**Hand-over note: screening lab visit**

The lab opens several hundred sealed microplates a day by hand, with sore wrists and splashed wells. They want a bench instrument that strips heat seals and adhesive seals with adhesive tape, one plate at a time, loaded by a person or a robot. Similar labs would buy it too; we plan 150 a year. It is a premium product: a lost sample hurts more than the price.

- **Plates:** SBS footprint, 127.76 x 85.48 mm, 10 to 44 mm high. Never press one with more than 70 N.
- **Seals:** about 0.1 mm thick; the toughest need a pull of 30 N. The host computer must hear of any seal left on.
- **Tape:** their stock rolls, 80 mm wide, 0.2 mm thick, on 76.2 mm cores, 140 mm across when full. One roll must open 200 plates. Nobody should touch used seals.
- **Hand-over:** outside the enclosure, open from above, with 25 mm free behind the plate for a gripper. Some robots want the plate's long side across the front, others lengthwise. This is chosen at installation, and the plate must be square within 2 degrees.
- **Pace:** a plate a minute, including up to 10 s of tape contact.
- **Space:** at most 420 mm wide and 420 mm high when shut, on a bench 750 mm deep. A shelf hangs 750 mm above the bench. At most 25 kg.
- **Enclosure:** opening it stops all motion. It opens with under 20 N and stays where it is left.
- **Surroundings:** 0 to 40 °C. Plates get spilled, and liquid must not reach mains parts. Drips from used seals must be caught and cleaned up without tools. The plate's path is wiped with 70% ethanol.
- **Connections:** 115 or 230 V through a standard IEC lead; RS232 on a 9-pole D-sub.

# The design

**Getting the seal to let go**

Tape has to be pressed onto the seal, then folded back sharply while the plate moves away. The tape is 80 mm wide and the plate 85.48, so the plate must pass lengthwise under the head.

The simplest fold is a straight edge across the plate. It starts the peel over all 80 mm at once, which takes the most pull, and puts a full reel in line with the supply roll above the tray. An edge at 45 degrees starts at one corner and sends the tape out sideways, so the reel can sit beside the track. I take the slanted edge: a 3 mm stainless plate, laser-cut, then ground to blunt wedges and tumbled so that it doesn't cut the tape.

Peeling also lifts the plate. A lip on the left and a shoe on the right each reach 5.7 mm over its rims. A soft silicone roller, 25 mm across, presses the tape down just behind the peel plate. It stands 1 mm below the peel plate and should squash by about 0.6. With 0.2 of tape, the hold-downs then pass 0.6 mm above the microplate. That step is small, so the head is built from milled aluminium plates, mostly 10 mm thick, located by eight 4 mm dowels.

**Pressing with weight alone**

A stepper and a Tr8 x 1.5 screw raise the head. The thread's lead angle is under 4 degrees, so it holds without power. Driving the head down with it is tempting, but 0.45 Nm on that screw can push with about 450 N, against 70 allowed. So the head only lies on the nut. The nut lowers it until the roller rests on the plate, then moves on a little, and a switch sees them part. The guide screws are longer than the nut's whole travel, so the nut can't pull the head down anywhere. The head's weight, estimated at 53 N, is all that presses, whatever the plate's height.

**Two ways to hand over a plate**

The tray must run from the open nose to where the plate's front edge lies under the roller: 386 mm. A belt does this at 48 mm a motor turn. The motor's 0.45 Nm gives 450 / 7.64 = 59 N at the belt, against about 40 N while peeling.

For the crosswise hand-over I could put a second motor on the car, with a driver and a moving lead. A groove needs neither. The acetal tray turns on a pivot screw, and a 5 mm pin under it runs in the deck. Near the outer end a steel selector leads the pin into a cross groove, and about the last 125 mm of travel swing the tray 90 degrees. A peg on the car's arm stops the swing at both ends. Turned end for end, the selector offers a straight groove and the tray stays lengthwise. The stroke then ends 68 mm sooner, and the home switch has to be moved to its second holes.

**A reel whose torque must change**

If the card core had no thickness, the roll would hold (140² - 76.2²) x π/4 / 0.2 = 54 m of tape, or 240 plates at 226 mm each. A card wall of 3 mm leaves about 50 m, or 220 plates. With the seals the reel fills to at most about 144 mm across.

A slip clutch gives a fixed torque. Set for the full reel at 6.5 Nm, it would pull 6500 / 27.7 = 235 N on the empty hub. A DC gearmotor driven by its current can follow the radius instead. On the full reel 6.5 Nm gives 6500 / 72 = 90 N. Friction round the half turn at the edge and a bend of 29 degrees where the tape leaves the peel plate, taken as 0.25, leaves 36 N, and the supply roll's drag takes 4 of those.

The reel is carried on one side, so that it pulls off forwards. Its drum reaches back over the bearing cartridge, which leaves only 29 mm from the front bearing to the middle of the tape. Bending in the 12 mm spindle is then 90 x 29 / 170 = 15 MPa. The supply roll sits on an acetal drum, braked by felt under a spring and knob.

**Liquid, mains and the cover**

The mains parts lie low at the back, under a roof without slots above them, with a kerb standing 8 mm above the deck. Silicone closes the roof's joints over them and fills its grommet round the leads. In the grommet and in the widest joint, 7 mm at the back, it lies on foam cord. It also closes the gap of 1 mm between roof and deck, where the deck's spills would run into the base. The supply stands on a 10 mm plinth, and the floor has slots that drain it. A formed pan lies under the reel.

The cover is clear 5 mm acrylic, hinged on a diagonal so that one movement gives access to roll, reel and roller. Its moment is about 1.85 Nm. Two bought torque hinges of 1.3 Nm hold it at any angle, even when 20% weak. Two magnets in the cover each work a reed switch of their own. One switch is to hold a relay in the motors' supply, the other a transistor. The second switch stands on sleeves, 36 mm above the first, so that a magnet that comes loose should hold only one of them.

**Making 150 a year**

Panels and housing are laser-cut and bent aluminium; the housing is welded before it is powder coated. Deck, beam, column and head plates are milled, with inside corners to suit a cutter. The cover's wall is draped hot over a wooden form. The pod for keys and display is printed from nylon powder, as a mould wouldn't pay at this volume. The reel is different: it is thrown away with the used tape, so far more reels than instruments are needed. I mould it in ABS as two equal halves with 2.5 mm walls and 0.5 degrees of draft in the bore. Motors, rails, belt, bearings, hinges, switches, mains inlet and power supply are bought.

Assembly starts at the base plate: posts and supply, then the conveyor on its beam, the column, bulkhead and pan, then the walls. The base is wired from above before the roof, controller and deck go on; the roof is sealed as soon as the base's leads are plugged in, and its joint with the deck once that is on. The head is built aside, hung on its rail and levelled with the roller down on a gauge plate. Tape and reel follow, and the housing with its cover comes last.

**Against the visit note**

- **Plates:** met. The nest leaves 0.64 and 0.72 mm of play. The roller reaches tops from about 9 to 48 mm above the tray, against 10 to 44.
- **Pressing force:** 53 N estimated against 70; to be weighed with the reel full of seals.
- **Pull of 30 N:** not shown: the sum above leaves 32 N, but 26 if the friction is 0.3. It must be measured; the gearmotor may need more torque.
- **Seal left on:** a reflective sensor views each plate before and after peeling; to be tested on clear seals. The report to the host is still to be programmed.
- **Tape:** met, with about 220 plates a roll against 200. The reel is gripped by ribs near its hub, away from the seals. The last seal may still lie on the run before the reel, so it has to be wound on before the tape is cut; to be tested.
- **Hand-over:** met, outside the cover and either way round, with 29 mm free behind the plate lengthwise and 56 crosswise, against 25.
- **Squareness:** met lengthwise, where the play in groove, pivot and nest adds up to about 0.5 degree against 2. Crosswise it depends on peg and groove; to be tested.
- **A plate a minute:** at 300 rpm two full lifts take 11 s and contact 10 s, which leaves 39 s for the runs and the peel; to be tested.
- **Size:** met against 420, 420 and 750. 376 mm wide over screw heads, 374 high over the hinges, 668 deep with the serial adapter. Opening needs about 680 mm of height, with the shelf at 750.
- **Mass:** about 21 kg estimated; to be weighed.
- **Cover:** 2.6 Nm at 260 mm is 10 N, and its weight adds 7, so 17 N. Hinge friction scatters: 20% strong, the hinges make it (3.12 + 1.85) / 0.26 = 19 N, where two of 1.4 Nm would reach 20. 20% weak they still hold with 2.08 Nm against 1.85, so it stays where it is left. The pull has only 1 N in hand; to be tested.
- **Stopping:** to be tested. The motors are to be cut off twice, each time by a reed of its own; with one reed for both, a stuck one would leave them live. The controller is to keep them off when the two switches disagree. The test must also show that a loose magnet left at one reed doesn't hold the other, and the risk assessment must settle whether two reeds are enough, and how to guard the plate's doorway, where a hand can reach in with the cover shut.
- **0 to 40 °C:** to be tested. The rear hood's mouth is much smaller than the vents behind it, 670 mm² against 3300; its depth must be worked out from the heat. At 0 °C the tape's grip is to be tested.
- **Spills:** roof and kerb are in place, and the roof's joints and grommet are sealed; to be tested by pouring. Unsealed, they would leave a gap of 7 mm over the mains inlet's panel and a hole whose leads run down to the supply. The pouring and the test at 40 °C are both to be made with the seals in. The deck's slot also lets spills in left of the beam; if they run round its end, the floor needs a dam.
- **Drips:** the pan catches those from the reel and lifts out by hand, but only with the reel off. Drips that fall before the reel land on peel plate and deck and must be wiped up; to be tested.
- **Ethanol:** met for tray, deck and peel plate. The acrylic cover bears only mild detergent, though the plate passes through it: missed there, until its wall is made of an ethanol-proof plastic.
- **Mains and serial:** mains met by a bought C14 inlet and supply for 115 or 230 V. The D-sub is in place, but the controller's RS232 circuit isn't in the model yet.
- **Cost:** not costed.

design.py (build123d, millimetres) builds the pieces and their assembly, and ends with product, the parts list, where each made piece names the folder of its shop programs. Its other words: bodies: what moves as one, the first standing still; joins: how the copies of a body hold; joints: a tree, each at 0 in the pose drawn; stops: copies that meet at the end of a range; couples: gears, screws, belts and cables; followers: pushed along until they touch; springs: their two ends; cables: drawn only; order: each copy with the way it comes from, and how far; show: about six seconds of the product at work; pushed: stays until it is moved on; bends: pressed aside as the other moves; carries: the load of its use; yearly: how many are made in a year; spec: the ratings, loads, sizes and flows of such a product; lead: screwed in along its way. Part 1 of 4:

FILE: design.py
"""Automated microplate seal remover: a tray carries the plate under a head, whose tape lifts the seal onto a reel."""
from math import copysign, cos, degrees, pi, radians, sqrt, tan

from build123d import *


X, Y, Z = Vector(1, 0, 0), Vector(0, 1, 0), Vector(0, 0, 1)
UP, DOWN = (Align.CENTER, Align.CENTER, Align.MIN), (Align.CENTER, Align.CENTER, Align.MAX)
CUT = Mode.SUBTRACT

# Stock
SHEET, THIN, PLATE, ACRYLIC, STRIP_T = 2, 1.5, 10, 5, 8

# Housing and cover; x counts from the left side, y from the deck's nose
WIDTH, BACK, TOP, CORNER = 374, 630, 370, 85
SKIRT, HOUSING_LEFT_END, HOUSING_FRONT, HOUSING_LIP_X, HOUSING_NOSE_R = 105, 534, 180, 356, 12
HINGE_X, HINGE_Y, HINGE_RISE, HINGE_GAP, HINGE_SPAN, FLANGE_L, FLANGE_H = 186, 365, 0.4, 5.5, 410, 460, 19
KNUCKLE_D, KNUCKLE_L, HINGE_PIN, INSERT_HOLE = 8, 24, 5, 3.95
STACK_DISCS, STACK_T, STACK_BORE, STACK_LAND, STACK_FREE, STACK_FITTED = 6, 1, HINGE_PIN + 0.1, 0.2, 6.58, 6.3  # the hinge's disc springs
FORK_W = KNUCKLE_L / 2 + 0.2  # between the leaf's knuckles: the springs and the arm's knuckle fill it
COVER_FRONT, COVER_RIGHT, COVER_END, COVER_HEM, COVER_LEFT_HEM = 177, 353, 530, 108, 122
DOOR_RIGHT, DOOR_BACK, DOOR_TOP, DOOR_R = 148, 290, 188, 15
STRIP_W, STRIP_FOOT = 18, 125
MAGNET_D, MAGNET_L, MAGNET_Y, MAGNET_Z = 8, 4, COVER_END - 10, 131  # its pole faces the reed's end
REED_H, REED_RISE = 6, 36  # the second cover switch and its magnet stand this much above the first
BUMPER = (359, 442, TOP)
HOOD_X, HOOD_Z, HOOD_W, HOOD_H, HOOD_D = 205, 160, 106, 110, 8

# Base
FOOT_H, BASE_TOP, BASE_LEFT, BASE_RIGHT, BASE_FRONT, BASE_BACK = 8, 124, 4, 356, 182, BACK - SHEET
BASE_LEFT_R, BASE_RIGHT_R, NOSE_FRONT, NOSE_RIGHT, RETURN, SEAM = 81, 67, 90, 120, 18, 0.3
FLOOR = FOOT_H + PLATE
FEET = [(30, 120), (330, 210), (35, 540), (330, 540)]
PORT_X, PORT_W, PORT_H, PORT_D, WING = 204, 132, 56, 13, 19
INLET_X, SERIAL_X, EARTH_X, PORT_Z = 238, 187, 162, 47
INLET_TABS = [(-16, 0), (16, 0), (0, 0), (22, -8), (22, 8)]  # live, neutral, earth and the selector's two
ROCKER_W, ROCKER_THROW, TRUNNION_D, STEM_W, STEM_L, POLE_PITCH = 10.8, 22, 2, 4, 9, 6  # the inlet's two-pole switch
CLICK_D, CLICK_L, CLICK_SEAT, CLICK_STROKE = 2.4, 7.5, 1.5, 1  # a sprung plunger for each pole
CLICK_WIRE, CLICK_COILS, CLICK_FREE, CLICK_FITTED = 0.3, 7, 8, 5.5  # its spring
BLADE_L, BLADE_W, BLADE_T, BLADE_TILT = 17, 3, 0.5, 10  # it tips a contact blade
BLADE_DEPTH = ((CLICK_FITTED - CLICK_SEAT + CLICK_L - CLICK_D / 2) * cos(radians(ROCKER_THROW / 2 + BLADE_TILT)) + CLICK_D / 2 + BLADE_T) / cos(radians(BLADE_TILT))
BOARD_L, BOARD_W, BOARD_T, BOARD_INSET, STANDOFF_H = 150, 100, 1.6, 5, 12
JACK_D, JACK_PITCH = 2.84, 0.635  # 4-40 UNC, as on all D-subs

# Deck and tray
DECK, DECK_T, DECK_LEFT, DECK_RIGHT, DECK_END, NOSE_R, NECK_R = 120, 8, 3, 129, 530, 85, 20
UNDER = DECK - DECK_T
PIVOT_X, PIVOT_Y, TRAVEL, SLOT_W = 53, 55, 386, 7
PIN_DX, PIN_DY, PIN_D, GROOVE_W, GROOVE_D, GROOVE_R = 78, 46, 5, 5.1, 3, 8
GROOVE_X, GROOVE_Y = PIVOT_X + PIN_DY, PIVOT_Y + PIN_DY
PEG_R, PEG_L, PEG_HOLE, ARC_W, ARC_D, RELIEF = 25, 22, 4.98, 6, 6, 1.3  # a peg on the car's arm stops the tray's swing both ways
SELECTOR_X, SELECTOR_Y, SELECTOR_L, SELECTOR_W, SELECTOR_T, GROOVE_FRONT = 126, 94, 64, 32, 5, 45
TRAY_L, TRAY_W, TRAY_T, LOCATOR_H, LEAD_IN, RECESS_D = 140, 97, 16, 5, 2.5, 1.5
NEST_L, NEST_W = 128.4, 86.2  # SBS nest for a plate of 127.76 x 85.48
TRACK_X = PIVOT_X + PIN_DY / 2
DECK_POSTS, BAY_POSTS, POST_D = [(20, 213), (20, 490)], [(144.5, 402), (208, 402), (320, 580)], 16

# Conveyor
BEAM_X, BEAM_FRONT, BEAM_BACK = 103, 94, 598
RAIL_Z, RAIL_FRONT, RAIL_L, RAIL_PITCH, CAR_Y, CAR_L, CAR_T, ARM_T = 88.5, 112, 445, 25, 140, 46, 9, 8
RAIL_12, RAIL_15 = (12, 8), (15, 10)  # MGN12 and MGN15: width, height
CARRIAGE_12, CARRIAGE_15 = (27, 45.4, 13, 20, 3.5), (32, 58.8, 16, 25, 4)  # width, length, height, hole pitch, hole depth
PIVOT_L, PIVOT_FLOAT = 20, 1  # the tray lies on the deck, clear of its pivot screw's head
CAR_X, ARM_TOP = BEAM_X - CARRIAGE_12[2], RAIL_Z + CARRIAGE_12[0] / 2 + ARM_T  # the arm lies on the carriage's ground edge
BELT_X, BELT_Z, BELT_W, BELT_T, PULLEY_R, IDLER_Y, MOTOR_Y = 96.5, 55, 6, 2.4, 6.1, 104, 572
BELT_TOP, CLAMP_T, CLAMP_L, JAW_W = BELT_Z + PULLEY_R + BELT_T, 6, 24, 11
BELT_PITCH, BELT_BACK, TOOTH_W, PULLEY_TEETH = 3, 1.3, 2, 16  # 3GT
NEMA_17, MOTOR_L, MOTOR_HOLES, MOTOR_THREAD, PILOT_D, ENCODER_D, ENCODER_L = 42, 40, 31, 4.5, 22, 30, 15
HOME_L, HOME_H, HOME_Z, HOME_HOLES = 28, 7, 69.2, [(0, 0), (0, 10)]

# Elevator
LIFT, LIFT_X, LIFT_Z, LIFT_RAIL_L, LEAD_Y, LEAD, LEAD_L = 40, 174, 275, 110, 402, 1.5, 103
COLUMN_LEFT, COLUMN_W, COLUMN_T, COLUMN_Y, STOP_X, LIFT_HOME_Z = 154, 52, 15, 358, 161, 327
BAY_T, KERB_TOP = 3, 128
NUT_Z, NUT_BLOCK_W, NUT_BLOCK_T, NUT_HOLES, NUT_FLANGE, LANDED_X = 186, 28, 12, 16, 4, -22
NUT_TRAVEL, GUIDE_L = 46, 60  # the head only lies on the nut, which can't pull it down anywhere: its weight of 53 N is all that presses
WELL, WELL_FRONT, LEDGE = 80, 199, 104  # the ledge leaves a finger room under the pan's lip

HEAD_TOP, HEAD_Y, SIDE_X, CHEEK_X, CHEEK_T = 338, COLUMN_Y - CARRIAGE_15[2], 126, 29, 8
HEAD_FRONT, GUSSET_FRONT = HEAD_Y - PLATE, HEAD_Y - 2 * PLATE
GUSSET_FOOT, GUSSET_TIP = 223, 253
DOWEL_D, DOWEL_L, DOWEL_TIGHT, DOWEL_SLIP = 4, 16, 3.98, 4.01
PEEL_Z, PEEL_T, PEEL_LINE, PEEL_NOSE = 186, 3, 350, 213  # the edge lies on x + y = PEEL_LINE
RIM_LEFT, RIM_RIGHT = TRACK_X - 37, TRACK_X + 37  # cheek and shoe hold the opened plate down by its rims, outside the wells
SKID_FRONT, SKID_BACK, SKID_H = 222, 300, 10
BAR_X, BAR_W, BAR_H, BAR_FRONT, BAR_BACK = SIDE_X + PLATE, 12, 14, 191, 387
ROLLER_Y, ROLLER_D, ROLLER_L, ROLLER_CORE_D, SLEEVE_BORE = 337, 25, 92, 16, 15
ROLLER_PROUD, ROLLER_SQUASH = 1, 0.6  # below the peel plate; under the head's weight
ROLLER_Z = PEEL_Z + ROLLER_D / 2 - ROLLER_PROUD
SENSOR_X, SENSOR_Y, SENSOR_Z, SENSOR_W, SENSOR_L, SENSOR_GAP = 132, 201, 228, 20, 30, 1
ROLL_Y, ROLL_Z, ROLL_D, TAPE_W, TAPE_T = 420, 275, 140, 80, 0.2
CORE_D, DRUM_D, DRUM_L, DRUM_BORE_L, AXLE_D, AXLE_SEAT = 76.2, 75.8, 90, 65, 12, 4  # takes a 3 inch tape core
DISC_D, DISC_T, FELT_T, COUNT_R = 146, 6, 4, 58
AXLE_L, AXLE_THREAD_L, AXLE_RELIEF, AXLE_FLAT, SPRING_L, SPRING_FREE = 113, 34, 2.5, 3, 16, 24
SPRING_D, SPRING_WIRE, SPRING_COILS, KNOB_D, KNOB_L, KNOB_RIM = 15, 1.2, 4, 36, 18, 10
REEL_X, REEL_Z, REEL_FRONT, REEL_D, REEL_L, REEL_GAP = 236, 222, 220, 168, 108, 90
REEL_WALL, REEL_BORE, REEL_DRAFT, REEL_RIBS, RIB_ANGLE, KEY_W, WOUND_D = 2.5, 50.3, 0.5, 5, 46, 10, 65.6
REEL_MOUTH, TENON_W, TENON_H, DETENT_D = 3, 5, 2.5, 3
NOTCH, NOTCH_AT = (16, 24, 2), Rot(0, 0, RIB_ANGLE - 360 / REEL_RIBS) * Pos(44, 0)
SPINDLE_D, SPINDLE_L, COLLAR_D, COLLAR_L, STUB_D, STUB_L = 12, 108, 15, 4, 10, 22
SHAFT_KEY, SHAFT_KEY_L, SHAFT_KEY_SEAT, SHAFT_KEY_Z = 3, 12, 1.8, 9  # DIN 6885
GEARBOX_D, GEARMOTOR_L, GEARBOX_PILOT, GEARBOX_HOLES = 42, 105, 25, 17.5
SPOOL_D, SPOOL_L, SPOOL_FLANGE_D, SPOOL_GRUB = 50, 97, 58, 78
KEYWAY_W, KEYWAY_D = KEY_W + 0.6, 3
PLUNGER_L, PLUNGER_SUNK, BALL_D, BALL_STROKE = 16, 0.4, 5, 1.5  # M8 spring plungers hold reel and roll
CARTRIDGE_D, CARTRIDGE_L, CARTRIDGE_BORE, HAT_W, HAT_D, HAT_H, HAT_FOOT = 38, 32, 21, 48, 40, 40, 14
BEARING_6901, BEARING_686 = (12, 15.8, 24, 6), (6, 8.2, 13, 5)  # bore, inner ring, outside, width
SEAT_6901, SEAT_686, JOURNAL = BEARING_6901[2] - 0.01, BEARING_686[2] + 0.01, 0.005  # M7, H7, k5
PAN_X, PAN_Y, PAN_L, PAN_W, PAN_H, PAN_T, PAN_RIM, PAN_DRAFT = 249, 277, 192, 146, 41.5, 1.5, 4, 5

# Control pod
POD_X, POD_W, POD_FRONT, POD_TOP, POD_KNEE, POD_BOTTOM, POD_WALL = 253, 164, 116, 107, 51, 38, 3.5
OVERLAY_L, OVERLAY_W, OVERLAY_T, OVERLAY_V = 154, 66, 1, 38
WINDOW_L, WINDOW_W, WINDOW_V = 75, 26, 45
PANE_L, PANE_W, PANE_T, DISPLAY_L, DISPLAY_W, DISPLAY_H = 86, 42, 1, 80, 36, 7
KEYS, KEY_SIZE = [(58, 55), (58, 28)], 14

# ISO metric threads and heads
CAP, BUTTON, FLAT, GRUB, TAPPING = "ISO4762", "ISO7380", "ISO10642", "ISO4026", "TAPPING"
PITCH = {3: 0.5, 4: 0.7, 5: 0.8, 6: 1, 8: 1.25}
CLEARANCE = {2.2: 2.9, 2.9: 3.2, 3: 3.4, 4: 4.5, 5: 5.5, 6: 6.6}
CAP_HEAD = {3: 5.5, 4: 7, 5: 8.5, 6: 10}
WASHER_T, LUG_T = 0.5, 0.8
CLINCH = {3: (4.2, 6.3, 1.5), 4: (5.4, 7.9, 2)}  # shank, body, height


def at(point, up=Z, across=None):
    return Location(Plane(origin=point, x_dir=across, z_dir=up))


def row(up, *points):
    return [at(point, up) for point in points]


def square(pitch, other=None):
    return [Pos(a * pitch / 2, b * (other or pitch) / 2) for a in (-1, 1) for b in (-1, 1)]


def ring(radius, count, start=45):
    return [Rot(0, 0, start + k * 360 / count) * Pos(radius, 0) for k in range(count)]


def datum(origin, plane=Plane.XY):
    """The plane through a piece's origin, with the machine's coordinates on it."""
    return Plane(plane.z_dir * origin.position.dot(plane.z_dir) - origin.position, plane.x_dir, plane.z_dir)


def within(origin, places):
    return [origin.inverse() * place for place in places]


def outline(*corners):
    """A face from corners (x, y) or (x, y, radius)."""
    with BuildSketch() as s:
        Polygon(*[c[:2] for c in corners], align=None)
        for x, y, radius in (c for c in corners if len(c) == 3):
            fillet(s.vertices().sort_by_distance((x, y, 0))[0], radius)
    return s.sketch


def quartered(*corners):
    """An outline from the corners of its first quarter, anticlockwise."""
    half = [*corners, *[(-x, y, *r) for x, y, *r in reversed(corners) if x]]
    return outline(*half, *[(x, -y, *r) for x, y, *r in reversed(half) if y])


def folded(t, *path):
    """The section of a bent sheet that lies left of path; a corner may give its inside radius, else that is t."""
    points = [Vector(*p[:2]) for p in path]
    sides = [Z.cross(b - a).normalized() for a, b in zip(points, points[1:])]
    right, left = [path[0]], [tuple(points[0] + sides[0] * t)[:2]]
    for corner, point, a, b in zip(path[1:], points[1:], sides, sides[1:]):
        r, turns_left = (*corner, t)[2], a.cross(b).Z > 0
        right.append((*corner[:2], r + t * turns_left))
        left.append((*tuple(point + (a + b) * (t / (1 + a.dot(b))))[:2], r + t * (not turns_left)))
    return outline(*right, path[-1], tuple(points[-1] + sides[-1] * t)[:2], *reversed(left))


def block(xs, ys, zs, mode=Mode.ADD, origin=Pos()):
    with Locations(Vector(xs[0], ys[0], zs[0]) - origin.position):
        Box(xs[1] - xs[0], ys[1] - ys[0], zs[1] - zs[0], align=Align.MIN, mode=mode)


def rod(d, low, high, mode=Mode.ADD):
    with Locations((0, 0, low)):
        Cylinder(d / 2, high - low, align=UP, mode=mode)


def bore(places, d, depth):
    with Locations(*places):
        Cylinder(d / 2, depth, align=DOWN, mode=CUT)


def drill(places, d, depth):
    bore(places, d, depth)
    with Locations(*[place * Pos(0, 0, -depth) for place in places]):
        Cone(0, d / 2, d / 2 / tan(radians(59)), align=DOWN, mode=CUT)


def tap(places, m, depth):
    """A blind thread, with the tap drill's hole and point below it."""
    bore(places, m, depth)
    drill(places, m - PITCH[m], depth + 3 * PITCH[m])


class Screws:
    """Like screws. Places are where the heads bear, grip is what they pass before their thread, sunk the depth of the counterbore."""
    every = {}

    def __init__(self, name, kind, m, length, grip, places, sunk=0):
        self.name, self.kind, self.m, self.length, self.grip, self.places, self.sunk = name, kind, m, length, grip, places, sunk
        self.bought = f"{kind} {'' if kind == TAPPING else 'M'}{m}x{length}"
        self.names = [f"{name}-{k + 1}" for k in range(len(places))]
        self.every[name] = self

    def seats(self, more=0):
        return [place * Pos(0, 0, -self.grip - more) for place in self.places]

    def clear(self, origin):
        places = within(origin, self.places)
        bore(places, CLEARANCE[self.m], self.grip)
        if self.kind == FLAT:
            top = 1.12 * self.m + self.sunk
            with Locations(*[place * Pos(0, 0, self.sunk) for place in places]):
                Cone(0, top, top, align=DOWN, mode=CUT)
        elif self.sunk:
            bore([place * Pos(0, 0, self.sunk) for place in places], CAP_HEAD[self.m] + 1, self.sunk)

    def thread(self, origin, through=None):
        places, depth = within(origin, self.seats()), self.length - self.grip + 1.5
        if self.kind == TAPPING:
            bore(places, 0.8 * self.m, depth)
        elif through:
            bore(places, self.m, through)
        else:
            tap(places, self.m, depth)

    def copies(self):
        screw = make_screw(self.kind, self.m, self.length)
        return [place * screw for place in self.places]


# Where the pieces' origins lie
BASE_AT = Pos(BASE_LEFT, NOSE_FRONT, FOOT_H)
PORT_AT = Pos(PORT_X, BASE_BACK - SHEET - PORT_D, FLOOR)
INLET_AT, SERIAL_AT = (at((x, PORT_AT.position.Y + THIN, PORT_Z), Y, -X) for x in (INLET_X, SERIAL_X))
ROCKER_AT, POLES = INLET_AT * Pos(1, 0, 2), [Pos(way * POLE_PITCH / 2, 0) for way in (-1, 1)]
STEM_AT = ROCKER_AT * Rot(-ROCKER_THROW / 2, 0, 0)
CLICKS = [STEM_AT * pole * Pos(0, 0, CLICK_SEAT - CLICK_FITTED) for pole in POLES]  # where spring and plunger meet
BLADES = [ROCKER_AT * pole * Pos(0, 0, -BLADE_DEPTH) * Rot(BLADE_TILT, 0, 0) for pole in POLES]
BOARD_AT, POWER_AT = Pos(230, 560, UNDER + STANDOFF_H), Pos(280, 488, FLOOR + PLATE)
DECK_AT = Pos(DECK_LEFT + NOSE_R, NOSE_R, DECK)
SELECTOR_AT = Pos(SELECTOR_X, SELECTOR_Y, DECK - SELECTOR_T)
TRAY_AT = Pos(PIVOT_X + PIN_DX / 2, PIVOT_Y + PIN_DY / 2, DECK)
BEAM_AT = Pos(BEAM_X, BEAM_FRONT, FLOOR)
RAIL_AT, CARRIAGE_AT = (at((BEAM_X, y, RAIL_Z), -X, Z) for y in (RAIL_FRONT + RAIL_L / 2, CAR_Y))
CAR_AT, ARM_AT = Pos(CAR_X, CAR_Y, BELT_TOP), Pos(PIVOT_X, PIVOT_Y, ARM_TOP)
MOTOR_AT, IDLER_AT = at((BEAM_X + PLATE, MOTOR_Y, BELT_Z), -X, Z), at((BEAM_X, IDLER_Y, BELT_Z), -X, Z)
PULLEY_AT = at((BELT_X, MOTOR_Y, BELT_Z), X, Z)
COLUMN_AT, BAY_AT = Pos(COLUMN_LEFT, COLUMN_Y, FLOOR), Pos(LIFT_X, LEAD_Y, UNDER)
LIFT_RAIL_AT, LIFT_CARRIAGE_AT = (at((LIFT_X, COLUMN_Y, z), -Y, X) for z in (LIFT_Z - LIFT / 2, LIFT_Z))
NUT_AT, NUT_GUIDES = Pos(LIFT_X, LEAD_Y, NUT_Z), [Pos(way * NUT_HOLES / 2, 0) for way in (-1, 1)]
LIFT_NUT_AT = NUT_AT * Pos(0, 0, -SHEET)
HOME_AT = at((BEAM_X, BEAM_FRONT + 6, HOME_Z), -X, Z)
# Where the lock nuts of the inductive switches bear, and how far behind that their faces lie: head up, head landed, roll counter
PROXIMITY = [(at((LIFT_X, COLUMN_Y + COLUMN_T, LIFT_HOME_Z), Y), COLUMN_Y + COLUMN_T - HEAD_Y - 5 - SENSOR_GAP),
             (NUT_AT * Pos(LANDED_X, 0, NUT_BLOCK_T), NUT_BLOCK_T - SENSOR_GAP), (at((BAR_X, ROLL_Y, ROLL_Z - COUNT_R), X), PLATE + FELT_T - SENSOR_GAP)]
PROXIMITY_SEATS, PROXIMITY_FACES = [seat for seat, _ in PROXIMITY], [seat * Pos(0, 0, -reach) for seat, reach in PROXIMITY]
BULKHEAD_AT = Pos(BEAM_X + PLATE, COLUMN_Y, WELL)
SIDE_AT, SPOOL_PLATE_AT = Pos(SIDE_X, ROLL_Y, ROLL_Z), Pos(REEL_X, HEAD_Y, REEL_Z)
GUSSET_AT, CHEEK_AT = Pos(SIDE_X, HEAD_FRONT, GUSSET_FOOT), Pos(CHEEK_X, ROLLER_Y, ROLLER_Z)
BAR_AT, PEEL_AT = Pos(BAR_X, BAR_FRONT, PEEL_Z), Pos(BAR_X + BAR_W, GUSSET_FRONT, PEEL_Z)
BRACKET_AT = Pos(SENSOR_X, SENSOR_Y + SENSOR_W / 2, SENSOR_Z)
# Dowels keep roller, peel plate and hold-downs in one plane: on the joint's face, pointing into the piece that grips them
DOWELS = (row(-X, *[(BAR_X, HEAD_Y - PLATE / 2, z) for z in (248, 331)], *[(BAR_X, y, PEEL_Z - BAR_H / 2) for y in (GUSSET_FRONT + 5, BAR_BACK - 5)])
          + row(X, *[(SIDE_X, HEAD_FRONT - PLATE / 2, z) for z in (233, 317)])
          + row(-X, *[(CHEEK_X, HEAD_FRONT - PLATE / 2, z) for z in (GUSSET_FOOT + 4.5, GUSSET_TIP - 4.5)]))
ROLLER_AT = at(((CHEEK_X + SIDE_X) / 2, ROLLER_Y, ROLLER_Z), X, Z)
ROLLER_SEATS = [at((CHEEK_X, ROLLER_Y, ROLLER_Z), X), at((SIDE_X, ROLLER_Y, ROLLER_Z), -X)]
SUPPLY_AT = at((SIDE_X, ROLL_Y, ROLL_Z), -X, Z)
DRUM_AT = SUPPLY_AT * Pos(0, 0, FELT_T + DISC_T)
WASHER_AT = DRUM_AT * Pos(0, 0, DRUM_BORE_L)
KNOB_AT = WASHER_AT * Pos(0, 0, SHEET + SPRING_L)
SPINDLE_AT = at((REEL_X, HEAD_FRONT, REEL_Z), -Y, X)
SPOOL_AT, REEL_AT = SPINDLE_AT * Pos(0, 0, 1), at((REEL_X, REEL_FRONT + REEL_L / 2, REEL_Z), -Y, X)
GEARMOTOR_AT, COUPLING_AT = (at((REEL_X, y, REEL_Z), -Y, Z) for y in (HEAD_Y + HAT_D, HEAD_Y + 18))
SHAFT_KEYS = [COUPLING_AT * at((STUB_D / 2 - SHAFT_KEY_SEAT, 0, z), X, Z) for z in (SHAFT_KEY_Z, -SHAFT_KEY_Z)]
PLUNGERS = [REEL_AT * at((0, SPOOL_D / 2, 0), Y), *[DRUM_AT * at((-DRUM_D / 2, 0, z), -X) for z in (20, 55)]]
BALL_TOPS = [BALL_STROKE - PLUNGER_SUNK, *[(CORE_D - DRUM_D) / 2] * 2]
PAN_AT = Pos(PAN_X, PAN_Y, WELL + SHEET)
POD_AT = Pos(POD_X, BASE_FRONT, POD_BOTTOM)
FACE_AT = at((POD_X, POD_FRONT, POD_KNEE), Z - Y, X)
PANE_AT = FACE_AT * Pos(0, WINDOW_V, -OVERLAY_T)
DISPLAY_AT = PANE_AT * Pos(0, 0, -PANE_T - 0.5 - DISPLAY_H)
KEY_PLACES = [FACE_AT * Pos(u, v, -OVERLAY_T) for u, v in KEYS]
HOUSING_AT, HOOD_AT = Pos(0, BACK, SKIRT), Pos(HOOD_X, BACK, HOOD_Z)
LID_AT, COVER_AT, COVER_TOP_AT = Pos(0, BACK, TOP), Pos(0, COVER_FRONT, COVER_HEM), Pos(0, COVER_FRONT, TOP)
HINGE_AT = at((HINGE_X, HINGE_Y, TOP + HINGE_RISE), Z, X - Y)
HINGES = [HINGE_AT * Pos(way * HINGE_SPAN / 2, 0) for way in (-1, 1)]
HINGE_BAR_AT = HINGE_AT * Pos(0, 0, -HINGE_RISE - ACRYLIC - STRIP_T)
STRIPS = [at((ACRYLIC, MAGNET_Y, STRIP_FOOT), X, Y), at((COVER_RIGHT - 10, COVER_FRONT + ACRYLIC, STRIP_FOOT), Y, -X)]
REED_AT = at((26.5, MAGNET_Y - 4, DECK), Z, -Y)  # the reed lies along x, in line with the magnet
REEDS = [REED_AT, REED_AT * Pos(0, 0, REED_RISE)]  # each works one of the motors' two cut-offs
GROMMETS, GROMMET_D = [at((POD_X, BASE_FRONT + SHEET / 2, 58), -Y), Pos(300, 398, UNDER + BAY_T / 2)], (16, 32)
HEAD_LEAD, BEAM_LEAD, LEAD_HOLE = Vector(BAR_X + 11, HEAD_Y, 215), Vector(BEAM_X, 103, 86), 12  # holes that pass the sensors' plugs
CLIPS, CLIP_REACH, CLIP_FOOT = [at((BAR_X, 440, 250), X, -Y), Pos(305, 470, UNDER + BAY_T)], 11, 2.4  # hold both ends of the head's moving leads
CLIP_EYE = at((CLIP_REACH, 0, 6.2), Y)
BOND_STUDS = [at((100, BASE_BACK, 60), -Y), at((190, 590, UNDER + BAY_T), -Z)]  # earth of base wall and bay cover
SOCKETS = {"conveyor": (-52, 42), "lift": (-24, 42), "spool": (-3.5, 42), "interlock": (30, 42), "second interlock": (42, 42), "power": (54, 42), "conveyor home": (-56, -42),
           "lift home": (-42, -42), "landed": (-28, -42), "roll": (-14, -42), "display": (2, -42), "keys": (18, -42), "seal": (32, -42), "serial": (46, -42),
           "conveyor encoder": (-69, 8), "lift encoder": (-69, -7), "spool encoder": (-69, -22)}  # on the controller
BOARD_HOLES = square(BOARD_L - 2 * BOARD_INSET, BOARD_W - 2 * BOARD_INSET)
RIM_Z, SKIRT_Z = FOOT_H + PLATE / 2, SKIRT + 10

# Screws of the frame
FOOT_SCREWS = Screws("Foot screw", BUTTON, 4, 12, 3, row(-Z, *[(x, y, FOOT_H - 3) for x, y in FEET]))
POST_SCREWS = Screws("Post screw", CAP, 4, 20, PLATE, row(-Z, *[(x, y, FOOT_H) for x, y in DECK_POSTS + BAY_POSTS]))
BEAM_SCREWS = Screws("Beam screw", CAP, 4, 20, PLATE, row(-Z, *[(BEAM_X + PLATE / 2, y, FOOT_H) for y in (130, 265, 400, 535)]))
COLUMN_SCREWS = Screws("Column screw", CAP, 6, 20, PLATE, row(-Z, *[(COLUMN_LEFT + x, COLUMN_Y + COLUMN_T / 2, FOOT_H) for x in (10, COLUMN_W - 10)]))
DECK_SCREWS = Screws("Deck screw", FLAT, 4, 16, DECK_T - 0.2, row(Z, *[(x, y, DECK - 0.2) for left, y in DECK_POSTS for x in (left, BEAM_X + PLATE / 2)]), 0.2)
BAY_SCREWS = Screws("Bay screw", BUTTON, 4, 12, BAY_T, row(Z, *[(x, y, UNDER + BAY_T) for x, y in BAY_POSTS + [(BEAM_X + PLATE / 2, 575)]]))
WALL_SCREWS = Screws("Wall screw", BUTTON, 4, 12, SHEET, row(-X, *[(BASE_LEFT, y, RIM_Z) for y in (170, 450)]) + row(X, *[(BASE_RIGHT, y, RIM_Z) for y in (250, 450)]) + row(Y, (100, BASE_BACK, RIM_Z)))
PANEL_SCREWS = Screws("Panel screw", BUTTON, 4, 12, SHEET + WASHER_T, row(-Y, *[(x, y - WASHER_T, RIM_Z) for x, y in ((55, NOSE_FRONT), (90, NOSE_FRONT), (200, BASE_FRONT), (305, BASE_FRONT))]))
PORT_SCREWS = Screws("Port screw", BUTTON, 4, 8, SHEET + THIN, row(Y, *[(PORT_X + way * (PORT_W / 2 + 11), BASE_BACK, 42) for way in (-1, 1)]))
BACK_SCREWS = Screws("Back screw", BUTTON, 4, 8, 2 * SHEET + WASHER_T, row(Y, *[(WIDTH / 2 + x, BACK + WASHER_T, SKIRT_Z) for x in (-75, 75)]))
SIDE_SCREWS = Screws("Side screw", BUTTON, 4, 8, SHEET, row(X, *[(WIDTH, y, SKIRT_Z) for y in (230, 500)]))
PEG_SCREW = Screws("Peg screw", CAP, 3, 6, SHEET, row(Y, (WIDTH / 2, BASE_BACK, SKIRT_Z)))
WELL_SCREWS = Screws("Well screw", BUTTON, 4, 8, SHEET, row(X, *[(BEAM_X + PLATE + SHEET, y, WELL - 10) for y in (225, 330)]))
BULKHEAD_SCREWS = Screws("Bulkhead screw", BUTTON, 4, 8, SHEET, row(-Y, *[(COLUMN_LEFT + COLUMN_W - 6, COLUMN_Y - SHEET, z) for z in (190, 320)]))
# Screws of the electrics
INLET_SCREWS = Screws("Inlet screw", FLAT, 3, 8, 3 + THIN, [INLET_AT * Pos(0, y, 3) for y in (-20, 20)])
EARTH_SCREW = Screws("Earth screw", CAP, 4, 16, THIN, row(Y, (EARTH_X, PORT_AT.position.Y + THIN, PORT_Z)))
POWER_SCREWS = Screws("Power screw", FLAT, 3, 20, 2 * PLATE - 3, [POWER_AT * at((13.5, y, 3 - 2 * PLATE), -Z) for y in (-16.5, 16.5)], 3)  # may enter the supply by 3
BOND_SCREW = Screws("Bond screw", BUTTON, 4, 8, LUG_T, row(Z, (185, 590, FLOOR + LUG_T)))
CLIP_SCREWS = Screws("Clip screw", BUTTON, 4, 10, CLIP_FOOT, [place * Pos(0, 0, CLIP_FOOT) for place in CLIPS])
BOARD_SCREWS = Screws("Board screw", CAP, 3, 6, BOARD_T, [BOARD_AT * hole * Pos(0, 0, BOARD_T) for hole in BOARD_HOLES])
SWITCH_SCREWS = Screws("Switch screw", CAP, 3, 12, HOME_H, [HOME_AT * Pos(x, y, HOME_H) for x, y in HOME_HOLES])
FLAG_SCREWS = Screws("Flag screw", CAP, 5, 8, 0, [at((CAR_X, CAR_Y - 17.5, HOME_Z), X), at((LIFT_X, HEAD_Y, LIFT_HOME_Z - 3), Y)])  # their steel heads pass the home switches
REED_SCREWS = Screws("Reed screw", CAP, 3, 50, REED_RISE + REED_H, [REEDS[1] * Pos(3, y, REED_H) for y in (-7, 7)])  # pass both switches and the sleeves between them
POD_SCREWS = Screws("Pod screw", TAPPING, 2.9, 9.5, SHEET, row(Y, *[(POD_X + x, BASE_FRONT + SHEET, z) for x in (-75, 75) for z in (45, 96)]))
DISPLAY_SCREWS = Screws("Display screw", TAPPING, 2.2, 6.5, BOARD_T, [DISPLAY_AT * hole for hole in square(DISPLAY_L - 5, DISPLAY_W - 5)])
EARTH_SEATS = [EARTH_SCREW.seats(more)[0] * Rot(180, 0, 0) for more in (0, 4, 4.8, 5.6, 6.4)]  # the inlet's lug lies under a nut of its own
TERMINALS = [*EARTH_SEATS, BOND_STUDS[0] * Pos(0, 0, SHEET), BOND_STUDS[1] * Pos(0, 0, BAY_T), *BOND_SCREW.seats()]
# Screws of the conveyor
RAIL_SCREWS = Screws("Rail screw", CAP, 4, 16, PLATE, row(X, *[(BEAM_X + PLATE, RAIL_FRONT + 10 + RAIL_PITCH * k, RAIL_Z) for k in (0, 3, 7, 10, 14, 17)]))
CAR_SCREWS = Screws("Car screw", CAP, 3, 12, CAR_T, [CARRIAGE_AT * hole * Pos(0, 0, CARRIAGE_12[2] + CAR_T) for hole in square(CARRIAGE_12[3])])  # tightened with the arm down on the carriage
ARM_SCREWS = Screws("Arm screw", FLAT, 4, 16, ARM_T - 0.2, row(Z, *[(CAR_X - CAR_T / 2, CAR_Y + y, ARM_TOP - 0.2) for y in (-17, 17)]), 0.2)
CLAMP_SCREWS = Screws("Clamp screw", CAP, 3, 12, CLAMP_T, row(-Z, *[(CAR_X - CAR_T / 2, CAR_Y + y, BELT_TOP - CLAMP_T) for y in (-6, 6)]))
MOTOR_SCREWS = Screws("Motor screw", CAP, 3, 14, PLATE, [MOTOR_AT * hole * Pos(0, 0, PLATE) for hole in square(MOTOR_HOLES)])
PULLEY_GRUB = Screws("Pulley set screw", GRUB, 3, 5, 0, [PULLEY_AT * at((7, 0, 8), X)])  # all set screws take thread lock
SELECTOR_SCREWS = Screws("Selector screw", BUTTON, 3, 6, DECK_T - SELECTOR_T, row(-Z, (SELECTOR_X, SELECTOR_Y, UNDER)))
# Screws of the elevator and the head
STOP_SCREWS = Screws("Stop screw", CAP, 6, 12, 0, row(Y, *[(STOP_X, COLUMN_Y + COLUMN_T, z) for z in (NUT_Z - LIFT - CAP_HEAD[6] / 2, NUT_Z + NUT_BLOCK_T + CAP_HEAD[6] / 2)]))
LIFT_RAIL_SCREWS = Screws("Lift rail screw", CAP, 4, 20, COLUMN_T, row(Y, *[(LIFT_X, COLUMN_Y + COLUMN_T, LIFT_Z - LIFT / 2 + z) for z in (-40, 0, 40)]))
LIFT_MOTOR_SCREWS = Screws("Lift motor screw", CAP, 3, 6, BAY_T, [BAY_AT * hole * Pos(0, 0, BAY_T) for hole in square(MOTOR_HOLES)])
NUT_BLOCK_SCREWS = Screws("Nut block screw", CAP, 4, 20, PLATE, row(-X, *[(SIDE_X, LEAD_Y + y, NUT_Z + NUT_BLOCK_T / 2) for y in (-8, 8)]))
HEAD_SCREWS = Screws("Head screw", CAP, 3, 12, PLATE - 1.5, [LIFT_CARRIAGE_AT * hole * Pos(0, 0, CARRIAGE_15[2] + PLATE - 1.5) for hole in square(CARRIAGE_15[3])], 1.5)  # tightened with the roller down on a gauge plate in the tray
CORNER_SCREWS = Screws("Corner screw", CAP, 4, 20, PLATE, row(-X, *[(SIDE_X, HEAD_Y - PLATE / 2, z) for z in (235, 275, 320)]))
GUSSET_SCREWS = Screws("Gusset screw", CAP, 4, 20, PLATE, row(X, *[(BAR_X, HEAD_FRONT - PLATE / 2, z) for z in (250, 305)]))
CHEEK_SCREWS = Screws("Cheek screw", CAP, 4, 16, CHEEK_T, row(-X, *[(CHEEK_X - CHEEK_T, HEAD_FRONT - PLATE / 2, z) for z in (GUSSET_FOOT + 11, GUSSET_TIP - 11)]))
BAR_SCREWS = Screws("Bar screw", CAP, 4, 20, BAR_W, row(X, *[(BAR_X + BAR_W, y, PEEL_Z - BAR_H / 2) for y in (GUSSET_FRONT + 15, BAR_BACK - 15)]))
PEEL_SCREWS = Screws("Peel screw", FLAT, 3, 8, PEEL_T - 0.1, row(Z, *[(BAR_X + BAR_W / 2, y, PEEL_Z + PEEL_T - 0.1) for y in (230, 272, 314)]), 0.1)
BRACKET_SCREWS = Screws("Bracket screw", CAP, 3, 12, SHEET + PEEL_T, row(Z, *[(BAR_X + BAR_W / 2, SENSOR_Y + y, PEEL_Z + PEEL_T + SHEET) for y in (-5, 5)]))
AXLE_SCREW = Screws("Axle screw", CAP, 6, 20, PLATE - AXLE_SEAT, row(X, (BAR_X, ROLL_Y, ROLL_Z)))
DISC_SCREWS = Screws("Disc screw", BUTTON, 4, 16, DISC_T, [DRUM_AT * hole * Pos(0, 0, -DISC_T) * Rot(180, 0, 0) for hole in ring(31, 3, 0)])
CARTRIDGE_SCREWS = Screws("Cartridge screw", CAP, 3, 16, PLATE, [SPINDLE_AT * hole * Pos(0, 0, -PLATE) * Rot(180, 0, 0) for hole in ring(15.5, 4)])
HAT_SCREWS = Screws("Mount screw", BUTTON, 4, 8, SHEET, [at((REEL_X, HEAD_Y + SHEET, REEL_Z), Y, X) * hole for hole in square(HAT_W + 17, 24)])
GEARMOTOR_SCREWS = Screws("Gearmotor screw", CAP, 4, 8, SHEET, [GEARMOTOR_AT * hole * Pos(0, 0, SHEET) for hole in ring(GEARBOX_HOLES, 4)])
SPOOL_GRUB_SCREW = Screws("Spool set screw", GRUB, 6, 12, 0, [SPOOL_AT * at((0, SPINDLE_D / 2 - 1 + 12, SPOOL_GRUB), Y)])
COUPLING_GRUBS = Screws("Coupling set screw", GRUB, 4, 6, 0, [key * Pos(0, 0, SHAFT_KEY + 6) for key in SHAFT_KEYS])
# Screws of the hinges
LEAF_SCREWS = Screws("Leaf screw", BUTTON, 4, 8, SHEET, [hinge * at((u, HINGE_GAP / 2 + SHEET, -12), Y) for hinge in HINGES for u in (-16, 16)])
INSERT_SCREWS = Screws("Insert screw", BUTTON, 3, 8, 3, [HINGE_BAR_AT * Pos(way * HINGE_SPAN / 2, -16.5, -3) * hole * Rot(180, 0, 0) for way in (-1, 1) for hole in square(20, 10)])


# ---------------------------------------------------------------- base

def make_base_plate():
    left, right, front, back = BASE_LEFT + SHEET, BASE_RIGHT - SHEET, BASE_FRONT + SHEET, BASE_BACK - SHEET
    nose, cheek = NOSE_FRONT + SHEET, NOSE_RIGHT - SHEET
    with BuildPart() as p:
        with BuildSketch(datum(BASE_AT)):
            add(outline((left, nose, 4), (cheek, nose, 4), (cheek, front, 2), (right, front, 4), (right, back, BASE_RIGHT_R), (left, back, BASE_LEFT_R)))
            with Locations((60, 350), (165, 490), (255, 275)), GridLocations(22, 0, 4, 1):
                SlotOverall(70, 10, rotation=90, mode=CUT)  # air inlets and drains
        extrude(amount=PLATE)
        for screws in (POST_SCREWS, BEAM_SCREWS, COLUMN_SCREWS, POWER_SCREWS):
            screws.clear(BASE_AT)
        FOOT_SCREWS.thread(BASE_AT, PLATE)
        BOND_SCREW.thread(BASE_AT, PLATE)
        WALL_SCREWS.thread(BASE_AT)
        PANEL_SCREWS.thread(BASE_AT)
    return p.part


def make_base_wall():
    with BuildPart() as p:
        with BuildSketch(datum(BASE_AT)):
            add(folded(SHEET, (BASE_RIGHT, BASE_FRONT + RETURN + SEAM), (BASE_RIGHT, BASE_BACK, BASE_RIGHT_R - SHEET),
                       (BASE_LEFT, BASE_BACK, BASE_LEFT_R - SHEET), (BASE_LEFT, NOSE_FRONT + RETURN + SEAM)))
        extrude(amount=BASE_TOP - FOOT_H)
        block((0, DECK_RIGHT), (0, DECK_END + 1), (UNDER - SEAM, BASE_TOP), CUT, BASE_AT)
        block((PORT_X - PORT_W / 2, PORT_X + PORT_W / 2), (BASE_BACK - SHEET, BASE_BACK), (FLOOR, FLOOR + PORT_H), CUT, BASE_AT)
        WALL_SCREWS.clear(BASE_AT)
        PORT_SCREWS.clear(BASE_AT)
        bore(within(BASE_AT, BACK_SCREWS.seats(-SHEET)), CLINCH[4][0], SHEET)
        bore(within(BASE_AT, PEG_SCREW.places), CLINCH[3][0], SHEET)
        bore(within(BASE_AT, SIDE_SCREWS.seats(WIDTH - SHEET - BASE_RIGHT)), 7.1, SHEET)  # clinch standoffs
        bore(within(BASE_AT, [BOND_STUDS[0] * Pos(0, 0, SHEET)]), 4, SHEET)
    return p.part


def make_front_panel():
    with BuildPart() as p:
        with BuildSketch(datum(BASE_AT)):
            add(folded(SHEET, (BASE_LEFT, NOSE_FRONT + RETURN), (BASE_LEFT, NOSE_FRONT), (NOSE_RIGHT, NOSE_FRONT),
                       (NOSE_RIGHT, BASE_FRONT), (BASE_RIGHT, BASE_FRONT), (BASE_RIGHT, BASE_FRONT + RETURN)))
        extrude(amount=BASE_TOP - FOOT_H)
        block((0, DECK_RIGHT + 1), (0, BACK), (UNDER - SEAM, BASE_TOP), CUT, BASE_AT)
        fillet(p.edges().filter_by(Axis.Y).group_by(Axis.Z)[-1].sort_by(Axis.X)[0], 4)
        block((PIVOT_X - 11, PIVOT_X + 11), (0, BASE_FRONT), (ARM_TOP - ARM_T - 2.5, UNDER), CUT, BASE_AT)  # the car's arm passes here
        PANEL_SCREWS.clear(BASE_AT)
        POD_SCREWS.clear(BASE_AT)
        bore(within(BASE_AT, [GROMMETS[0] * Pos(0, 0, SHEET)]), GROMMET_D[0], 2 * SHEET)
    return p.part


def make_port_panel():
    half, top = PORT_W / 2 + THIN, PORT_H + 4
    with BuildPart() as p:
        with BuildSketch():
            add(folded(THIN, (-half - WING + THIN, PORT_D - THIN), (-half, PORT_D - THIN), (-half, 0), (half, 0), (half, PORT_D - THIN), (half + WING - THIN, PORT_D - THIN)))
        extrude(amount=top - 3 * THIN)
        with BuildSketch(Plane.YZ):
            add(folded(THIN, (PORT_D - SEAM, top), (0, top), (0, PORT_H / 2)))
        extrude(amount=half - 3 * THIN, both=True)
        with BuildSketch(*within(PORT_AT, [INLET_AT])):
            RectangleRounded(57, 28, 2)
        with BuildSketch(*within(PORT_AT, [SERIAL_AT])):
            RectangleRounded(11, 19, 2)  # D-sub 9
            with GridLocations(0, 25, 1, 2):
                Circle(1.6)
        extrude(amount=-THIN, mode=CUT)
        EARTH_SCREW.clear(PORT_AT)
        bore(within(PORT_AT, INLET_SCREWS.seats(-THIN)), CLINCH[3][0], THIN)
        bore(within(PORT_AT, PORT_SCREWS.seats(-THIN)), CLINCH[4][0], THIN)
    return p.part


def make_post():
    with BuildPart() as p:
        rod(POST_D, 0, UNDER - FLOOR)
        chamfer(p.edges().filter_by(GeomType.CIRCLE), 0.5)
        tap([Pos(0, 0, UNDER - FLOOR), Rot(180, 0, 0)], 4, 11.5)
    return p.part


def make_plinth():  # keeps the power supply off the floor
    with BuildPart() as p:
        with BuildSketch():
            RectangleRounded(100, 70, 5)
        extrude(amount=-PLATE)
        POWER_SCREWS.clear(POWER_AT)
    return p.part


def make_bay_cover():  # a closed roof over the mains parts
    kerb, right, front, back, notch = DECK_RIGHT + 1, BASE_RIGHT - 4, COLUMN_Y + 1, BASE_BACK - 9, COLUMN_Y + COLUMN_T + 1
    left, kerb_end = kerb + 3 * BAY_T, DECK_END - BAY_T
    with BuildPart() as p:
        with BuildSketch(datum(BAY_AT)):
            add(outline((left, front), (COLUMN_LEFT - 1, front, 2), (COLUMN_LEFT - 1, notch, 1), (COLUMN_LEFT + COLUMN_W + 1, notch, 1),
                        (COLUMN_LEFT + COLUMN_W + 1, front, 2), (right, front, 2), (right, back, BASE_RIGHT_R), (BASE_LEFT + 4, back, BASE_LEFT_R),
                        (BASE_LEFT + 4, DECK_END + 1, 2), (left, DECK_END + 1, 1)))
            with Locations((68, 568)), GridLocations(9, 0, 6, 1):
                SlotOverall(56, 4, rotation=90, mode=CUT)  # air outlets, left of the beam, where nothing electric lies
            with Locations(tuple(GROMMETS[1].position)[:2]):
                Circle(GROMMET_D[1] / 2, mode=CUT)
        extrude(amount=BAY_T)
        with BuildSketch(datum(BAY_AT, Plane.XZ).offset(LEAD_Y - kerb_end)):
            add(folded(BAY_T, (kerb, KERB_TOP), (kerb, UNDER), (left + 1, UNDER)))  # keeps the deck's spills off it
        extrude(amount=kerb_end - front)
        bore([Pos(0, 0, BAY_T)], PILOT_D + 0.5, BAY_T)
        BAY_SCREWS.clear(BAY_AT)
        LIFT_MOTOR_SCREWS.clear(BAY_AT)
        bore(within(BAY_AT, CLIPS[1:]), CLINCH[4][0], BAY_T)
        bore(within(BAY_AT, BOARD_SCREWS.seats()), CLINCH[3][0], STANDOFF_H)
        bore(within(BAY_AT, [BOND_STUDS[1] * Pos(0, 0, BAY_T)]), 4, BAY_T)
    return p.part


def make_bulkhead():
    left, right, shoulder = BEAM_X + PLATE, BASE_RIGHT - 4, UNDER + BAY_T
    with BuildPart() as p:
        with BuildSketch(datum(BULKHEAD_AT, Plane.YZ)):
            add(folded(SHEET, (BASE_FRONT + 3, LEDGE - SHEET), (WELL_FRONT, LEDGE - SHEET), (WELL_FRONT, WELL), (COLUMN_Y, WELL), (COLUMN_Y, HEAD_TOP)))
        extrude(amount=WIDTH - 4 - left)
        block((right, WIDTH), (0, BACK), (0, BASE_TOP + 2), CUT, BULKHEAD_AT)
        block((0, DOOR_RIGHT), (0, WELL_FRONT + 6), (0, TOP), CUT, BULKHEAD_AT)
        block((0, DECK_RIGHT + 1), (COLUMN_Y - 6, BACK), (0, TOP), CUT, BULKHEAD_AT)
        block((0, COLUMN_LEFT + COLUMN_W - 12), (COLUMN_Y - 6, BACK), (shoulder, TOP), CUT, BULKHEAD_AT)
        block((0, left + 2 * SHEET), (0, BACK), (0, TOP), CUT, BULKHEAD_AT)
        with BuildSketch(datum(BULKHEAD_AT, Plane.XZ).offset(6)):
            add(folded(SHEET, (left + 10, WELL + SHEET), (left, WELL + SHEET), (left, WELL - 18)))
        extrude(amount=COLUMN_Y - WELL_FRONT - 12)
        with BuildSketch(datum(BULKHEAD_AT, Plane.XZ)), Locations((REEL_X, REEL_Z - LIFT / 2)):
            RectangleRounded(HAT_W + 6, NEMA_17 + LIFT + 16, 3)  # the reel's drive rides in this window
        extrude(amount=SHEET, mode=CUT)
        WELL_SCREWS.clear(BULKHEAD_AT)
        BULKHEAD_SCREWS.clear(BULKHEAD_AT)
    return p.part


def pan_body(grow):
    """The inside of the drip pan, grown by grow."""
    with BuildPart() as p:
        with BuildSketch(Plane.XY.offset(PAN_H + PAN_T)):
            RectangleRounded(PAN_L + 2 * (grow - PAN_T), PAN_W + 2 * (grow - PAN_T), 14 + grow)
        extrude(amount=-PAN_H - grow, taper=PAN_DRAFT)
        fillet(p.edges().group_by(Axis.Z)[0], 5 + grow)
    return p.part


def make_drip_pan():
    a, b, r = PAN_L / 2 + PAN_RIM, PAN_W / 2 + PAN_RIM, 15.5 + PAN_RIM
    with BuildPart() as p:
        add(pan_body(PAN_T))
        with BuildSketch(Plane.XY.offset(PAN_H)):
            add(outline((a, -b, r), (a, b, r), (-a, b, r), (-a, -b, r), *[(x, -b - y, 5) for x, y in ((-63, 0), (-63, 14), (55, 14), (55, 0))]))  # with a lip to lift it by
        extrude(amount=PAN_T)
        add(pan_body(0), mode=CUT)
    return p.part


def make_controller():
    with BuildPart() as p:
        with BuildSketch():
            Rectangle(BOARD_L, BOARD_W)
            with Locations(*BOARD_HOLES):
                Circle(1.6, mode=CUT)
        extrude(amount=BOARD_T)
    return p.part


# ---------------------------------------------------------------- conveyor

def straight_track():
    """The deck's groove, in which the cam pin holds the tray lengthwise."""
    end = PIVOT_Y + TRAVEL - PIN_DX + 5
    with BuildSketch() as s, Locations((GROOVE_X, (GROOVE_FRONT + end) / 2)):
        SlotCenterToCenter(end - GROOVE_FRONT, GROOVE_W, rotation=90)
    return s.sketch

def selector_tracks():
    """A groove that swings the tray crosswise at the end of its travel, and a straight one that doesn't.

    At each end of the swing the tray is held between one wall and the peg, so the other wall is relieved."""
    x, y, half, width = GROOVE_X - SELECTOR_X, GROOVE_Y - SELECTOR_Y, GROOVE_W / 2, GROOVE_W + RELIEF
    reach, left, front = PIVOT_X - SELECTOR_X + sqrt(PIN_DX ** 2 + PIN_DY ** 2) + 1, x + half - width, y - PIN_D / 2
    with BuildSketch() as s:
        add(folded(width, (left, SELECTOR_W / 2 + 6), (left, front, GROOVE_R - half), (reach, front)))
        with Locations((reach, front + width / 2)):
            Circle(width / 2)
        with Locations((-x, 0)):
            Rectangle(GROOVE_W, SELECTOR_W + 12)
    return s.sketch


def make_deck():
    centre, front, back = DECK_AT.position, PIVOT_Y - 3, PIVOT_Y + TRAVEL + PEG_R + PIN_D / 2
    with BuildPart() as p:
        with BuildSketch(datum(DECK_AT)) as s:
            add(outline((DECK_LEFT, centre.Y), (DECK_RIGHT, centre.Y), (DECK_RIGHT, DECK_END, 3), (DECK_LEFT, DECK_END, 3)))
            with Locations((centre.X, centre.Y)):
                Circle(NOSE_R)
            fillet(s.vertices().sort_by_distance((DECK_RIGHT, 2 * NOSE_R, 0))[0], NECK_R)
        extrude(amount=-DECK_T)
        fillet(p.edges().group_by(Axis.Z)[-1], 1.5)
        with BuildSketch(datum(DECK_AT)), Locations((PIVOT_X, (front + back) / 2)):
            SlotOverall(back - front, SLOT_W, rotation=90)  # its ends stop the pivot screw and the peg
        extrude(amount=-DECK_T, mode=CUT)
        with BuildSketch(datum(DECK_AT)):
            add(straight_track())
        extrude(amount=-GROOVE_D, mode=CUT)
        with BuildSketch(datum(DECK_AT)), Locations((SELECTOR_X, SELECTOR_Y)):
            RectangleRounded(SELECTOR_L + 0.1, SELECTOR_W + 0.1, 3.5)
        extrude(amount=-SELECTOR_T, mode=CUT)
        DECK_SCREWS.clear(DECK_AT)
        SELECTOR_SCREWS.clear(DECK_AT)
        REED_SCREWS.thread(DECK_AT, DECK_T)
    return p.part


def make_selector():  # turned end for end, it leaves the tray lengthwise
    with BuildPart() as p:
        with BuildSketch():
            RectangleRounded(SELECTOR_L, SELECTOR_W, 4)
        extrude(amount=SELECTOR_T - 0.2)
        with BuildSketch(Plane.XY.offset(SELECTOR_T - GROOVE_D)):
            add(selector_tracks())
        extrude(amount=GROOVE_D, mode=CUT)
        SELECTOR_SCREWS.thread(SELECTOR_AT, SELECTOR_T)
    return p.part


def make_tray():
    a, b, top, inset = TRAY_L / 2, TRAY_W / 2, TRAY_T + LOCATOR_H, degrees((ARC_W - PIN_D) / 2 / PEG_R)
    with BuildPart() as p:
        with BuildSketch():
            add(quartered((a - 4.5, 10, 4.5), (a, 15, 3), (a, b, 10), (25, b, 8), (0, b - 15, 6)))  # notches for a gripper
        extrude(amount=top)
        with BuildSketch(Plane.XY.offset(TRAY_T)):
            Rectangle(TRAY_L, TRAY_W)
            with GridLocations(100, NEST_W + 10, 2, 2):
                Rectangle(20, 10, mode=CUT)
            with GridLocations(NEST_L + 10, 52, 2, 2):
                Rectangle(10, 16, mode=CUT)
        extrude(amount=LOCATOR_H, mode=CUT)
        inner = [e for e in p.edges().group_by(Axis.Z)[-1] if abs(abs(e.center().X) - NEST_L / 2) < 0.01 or abs(abs(e.center().Y) - NEST_W / 2) < 0.01]
        chamfer(inner, LEAD_IN)
        with BuildSketch(Plane.XY.offset(TRAY_T)):
            add(quartered((30, 0, 3), (59.5, 19, 4), (59.5, 37, 4), (27, 37, 8), (0, 23, 10)))  # seat of the plate adapters
        extrude(amount=-RECESS_D, mode=CUT)
        pivot, pin = Pos(-PIN_DX / 2, -PIN_DY / 2, TRAY_T), Pos(PIN_DX / 2, PIN_DY / 2, TRAY_T)
        bore([pivot], 6.05, TRAY_T)
        bore([pivot], 10.5, DECK + TRAY_T + PIVOT_FLOAT - ARM_TOP - PIVOT_L)
        bore([pin], PIN_D - 0.06, TRAY_T)
        bore([Pos(x, 0, TRAY_T) for x in (-25, 25)], 2, TRAY_T)
        with BuildSketch():
            with BuildLine():
                arc = CenterArc((-PIN_DX / 2, -PIN_DY / 2), PEG_R, 90 + inset, 90 - 2 * inset)
            SlotArc(arc, ARC_W)  # its ends meet the peg
        extrude(amount=ARC_D, mode=CUT)
    return p.part


def make_beam():
    with BuildPart() as p:
        Box(PLATE, BEAM_BACK - BEAM_FRONT, UNDER - FLOOR, align=Align.MIN)
        with BuildSketch(datum(BEAM_AT, Plane.YZ)), Locations((MOTOR_Y, BELT_Z)):
            SlotCenterToCenter(3, PILOT_D + 1)  # NEMA 17; the motor slides to tension the belt
            with Locations(*square(MOTOR_HOLES)):
                SlotCenterToCenter(3, 3.6)
        extrude(amount=PLATE, mode=CUT)
        RAIL_SCREWS.clear(BEAM_AT)
        bore(within(BEAM_AT, [IDLER_AT]), 5, PLATE)
        bore(within(BEAM_AT, [at(BEAM_LEAD, -X)]), LEAD_HOLE, PLATE)
        WELL_SCREWS.thread(BEAM_AT, PLATE)
        SWITCH_SCREWS.thread(BEAM_AT, PLATE)
        SWITCH_SCREWS.thread(BEAM_AT * Pos(0, PIVOT_Y - PIN_DX - GROOVE_FRONT), PLATE)  # the home switch moves here when the selector is turned
        for screws in (BEAM_SCREWS, DECK_SCREWS, BAY_SCREWS):
            screws.thread(BEAM_AT)
    return p.part


def make_car():
    with BuildPart() as p:
        block((-CAR_T, 0), (-CAR_L / 2, CAR_L / 2), (0, ARM_TOP - ARM_T - BELT_TOP))
        block((0, JAW_W), (-CLAMP_L / 2, CLAMP_L / 2), (0, 8))  # upper jaw of the belt clamp
        FLAG_SCREWS.thread(CAR_AT, CAR_T)
        CAR_SCREWS.clear(CAR_AT)
        ARM_SCREWS.thread(CAR_AT)
        CLAMP_SCREWS.thread(CAR_AT)
    return p.part
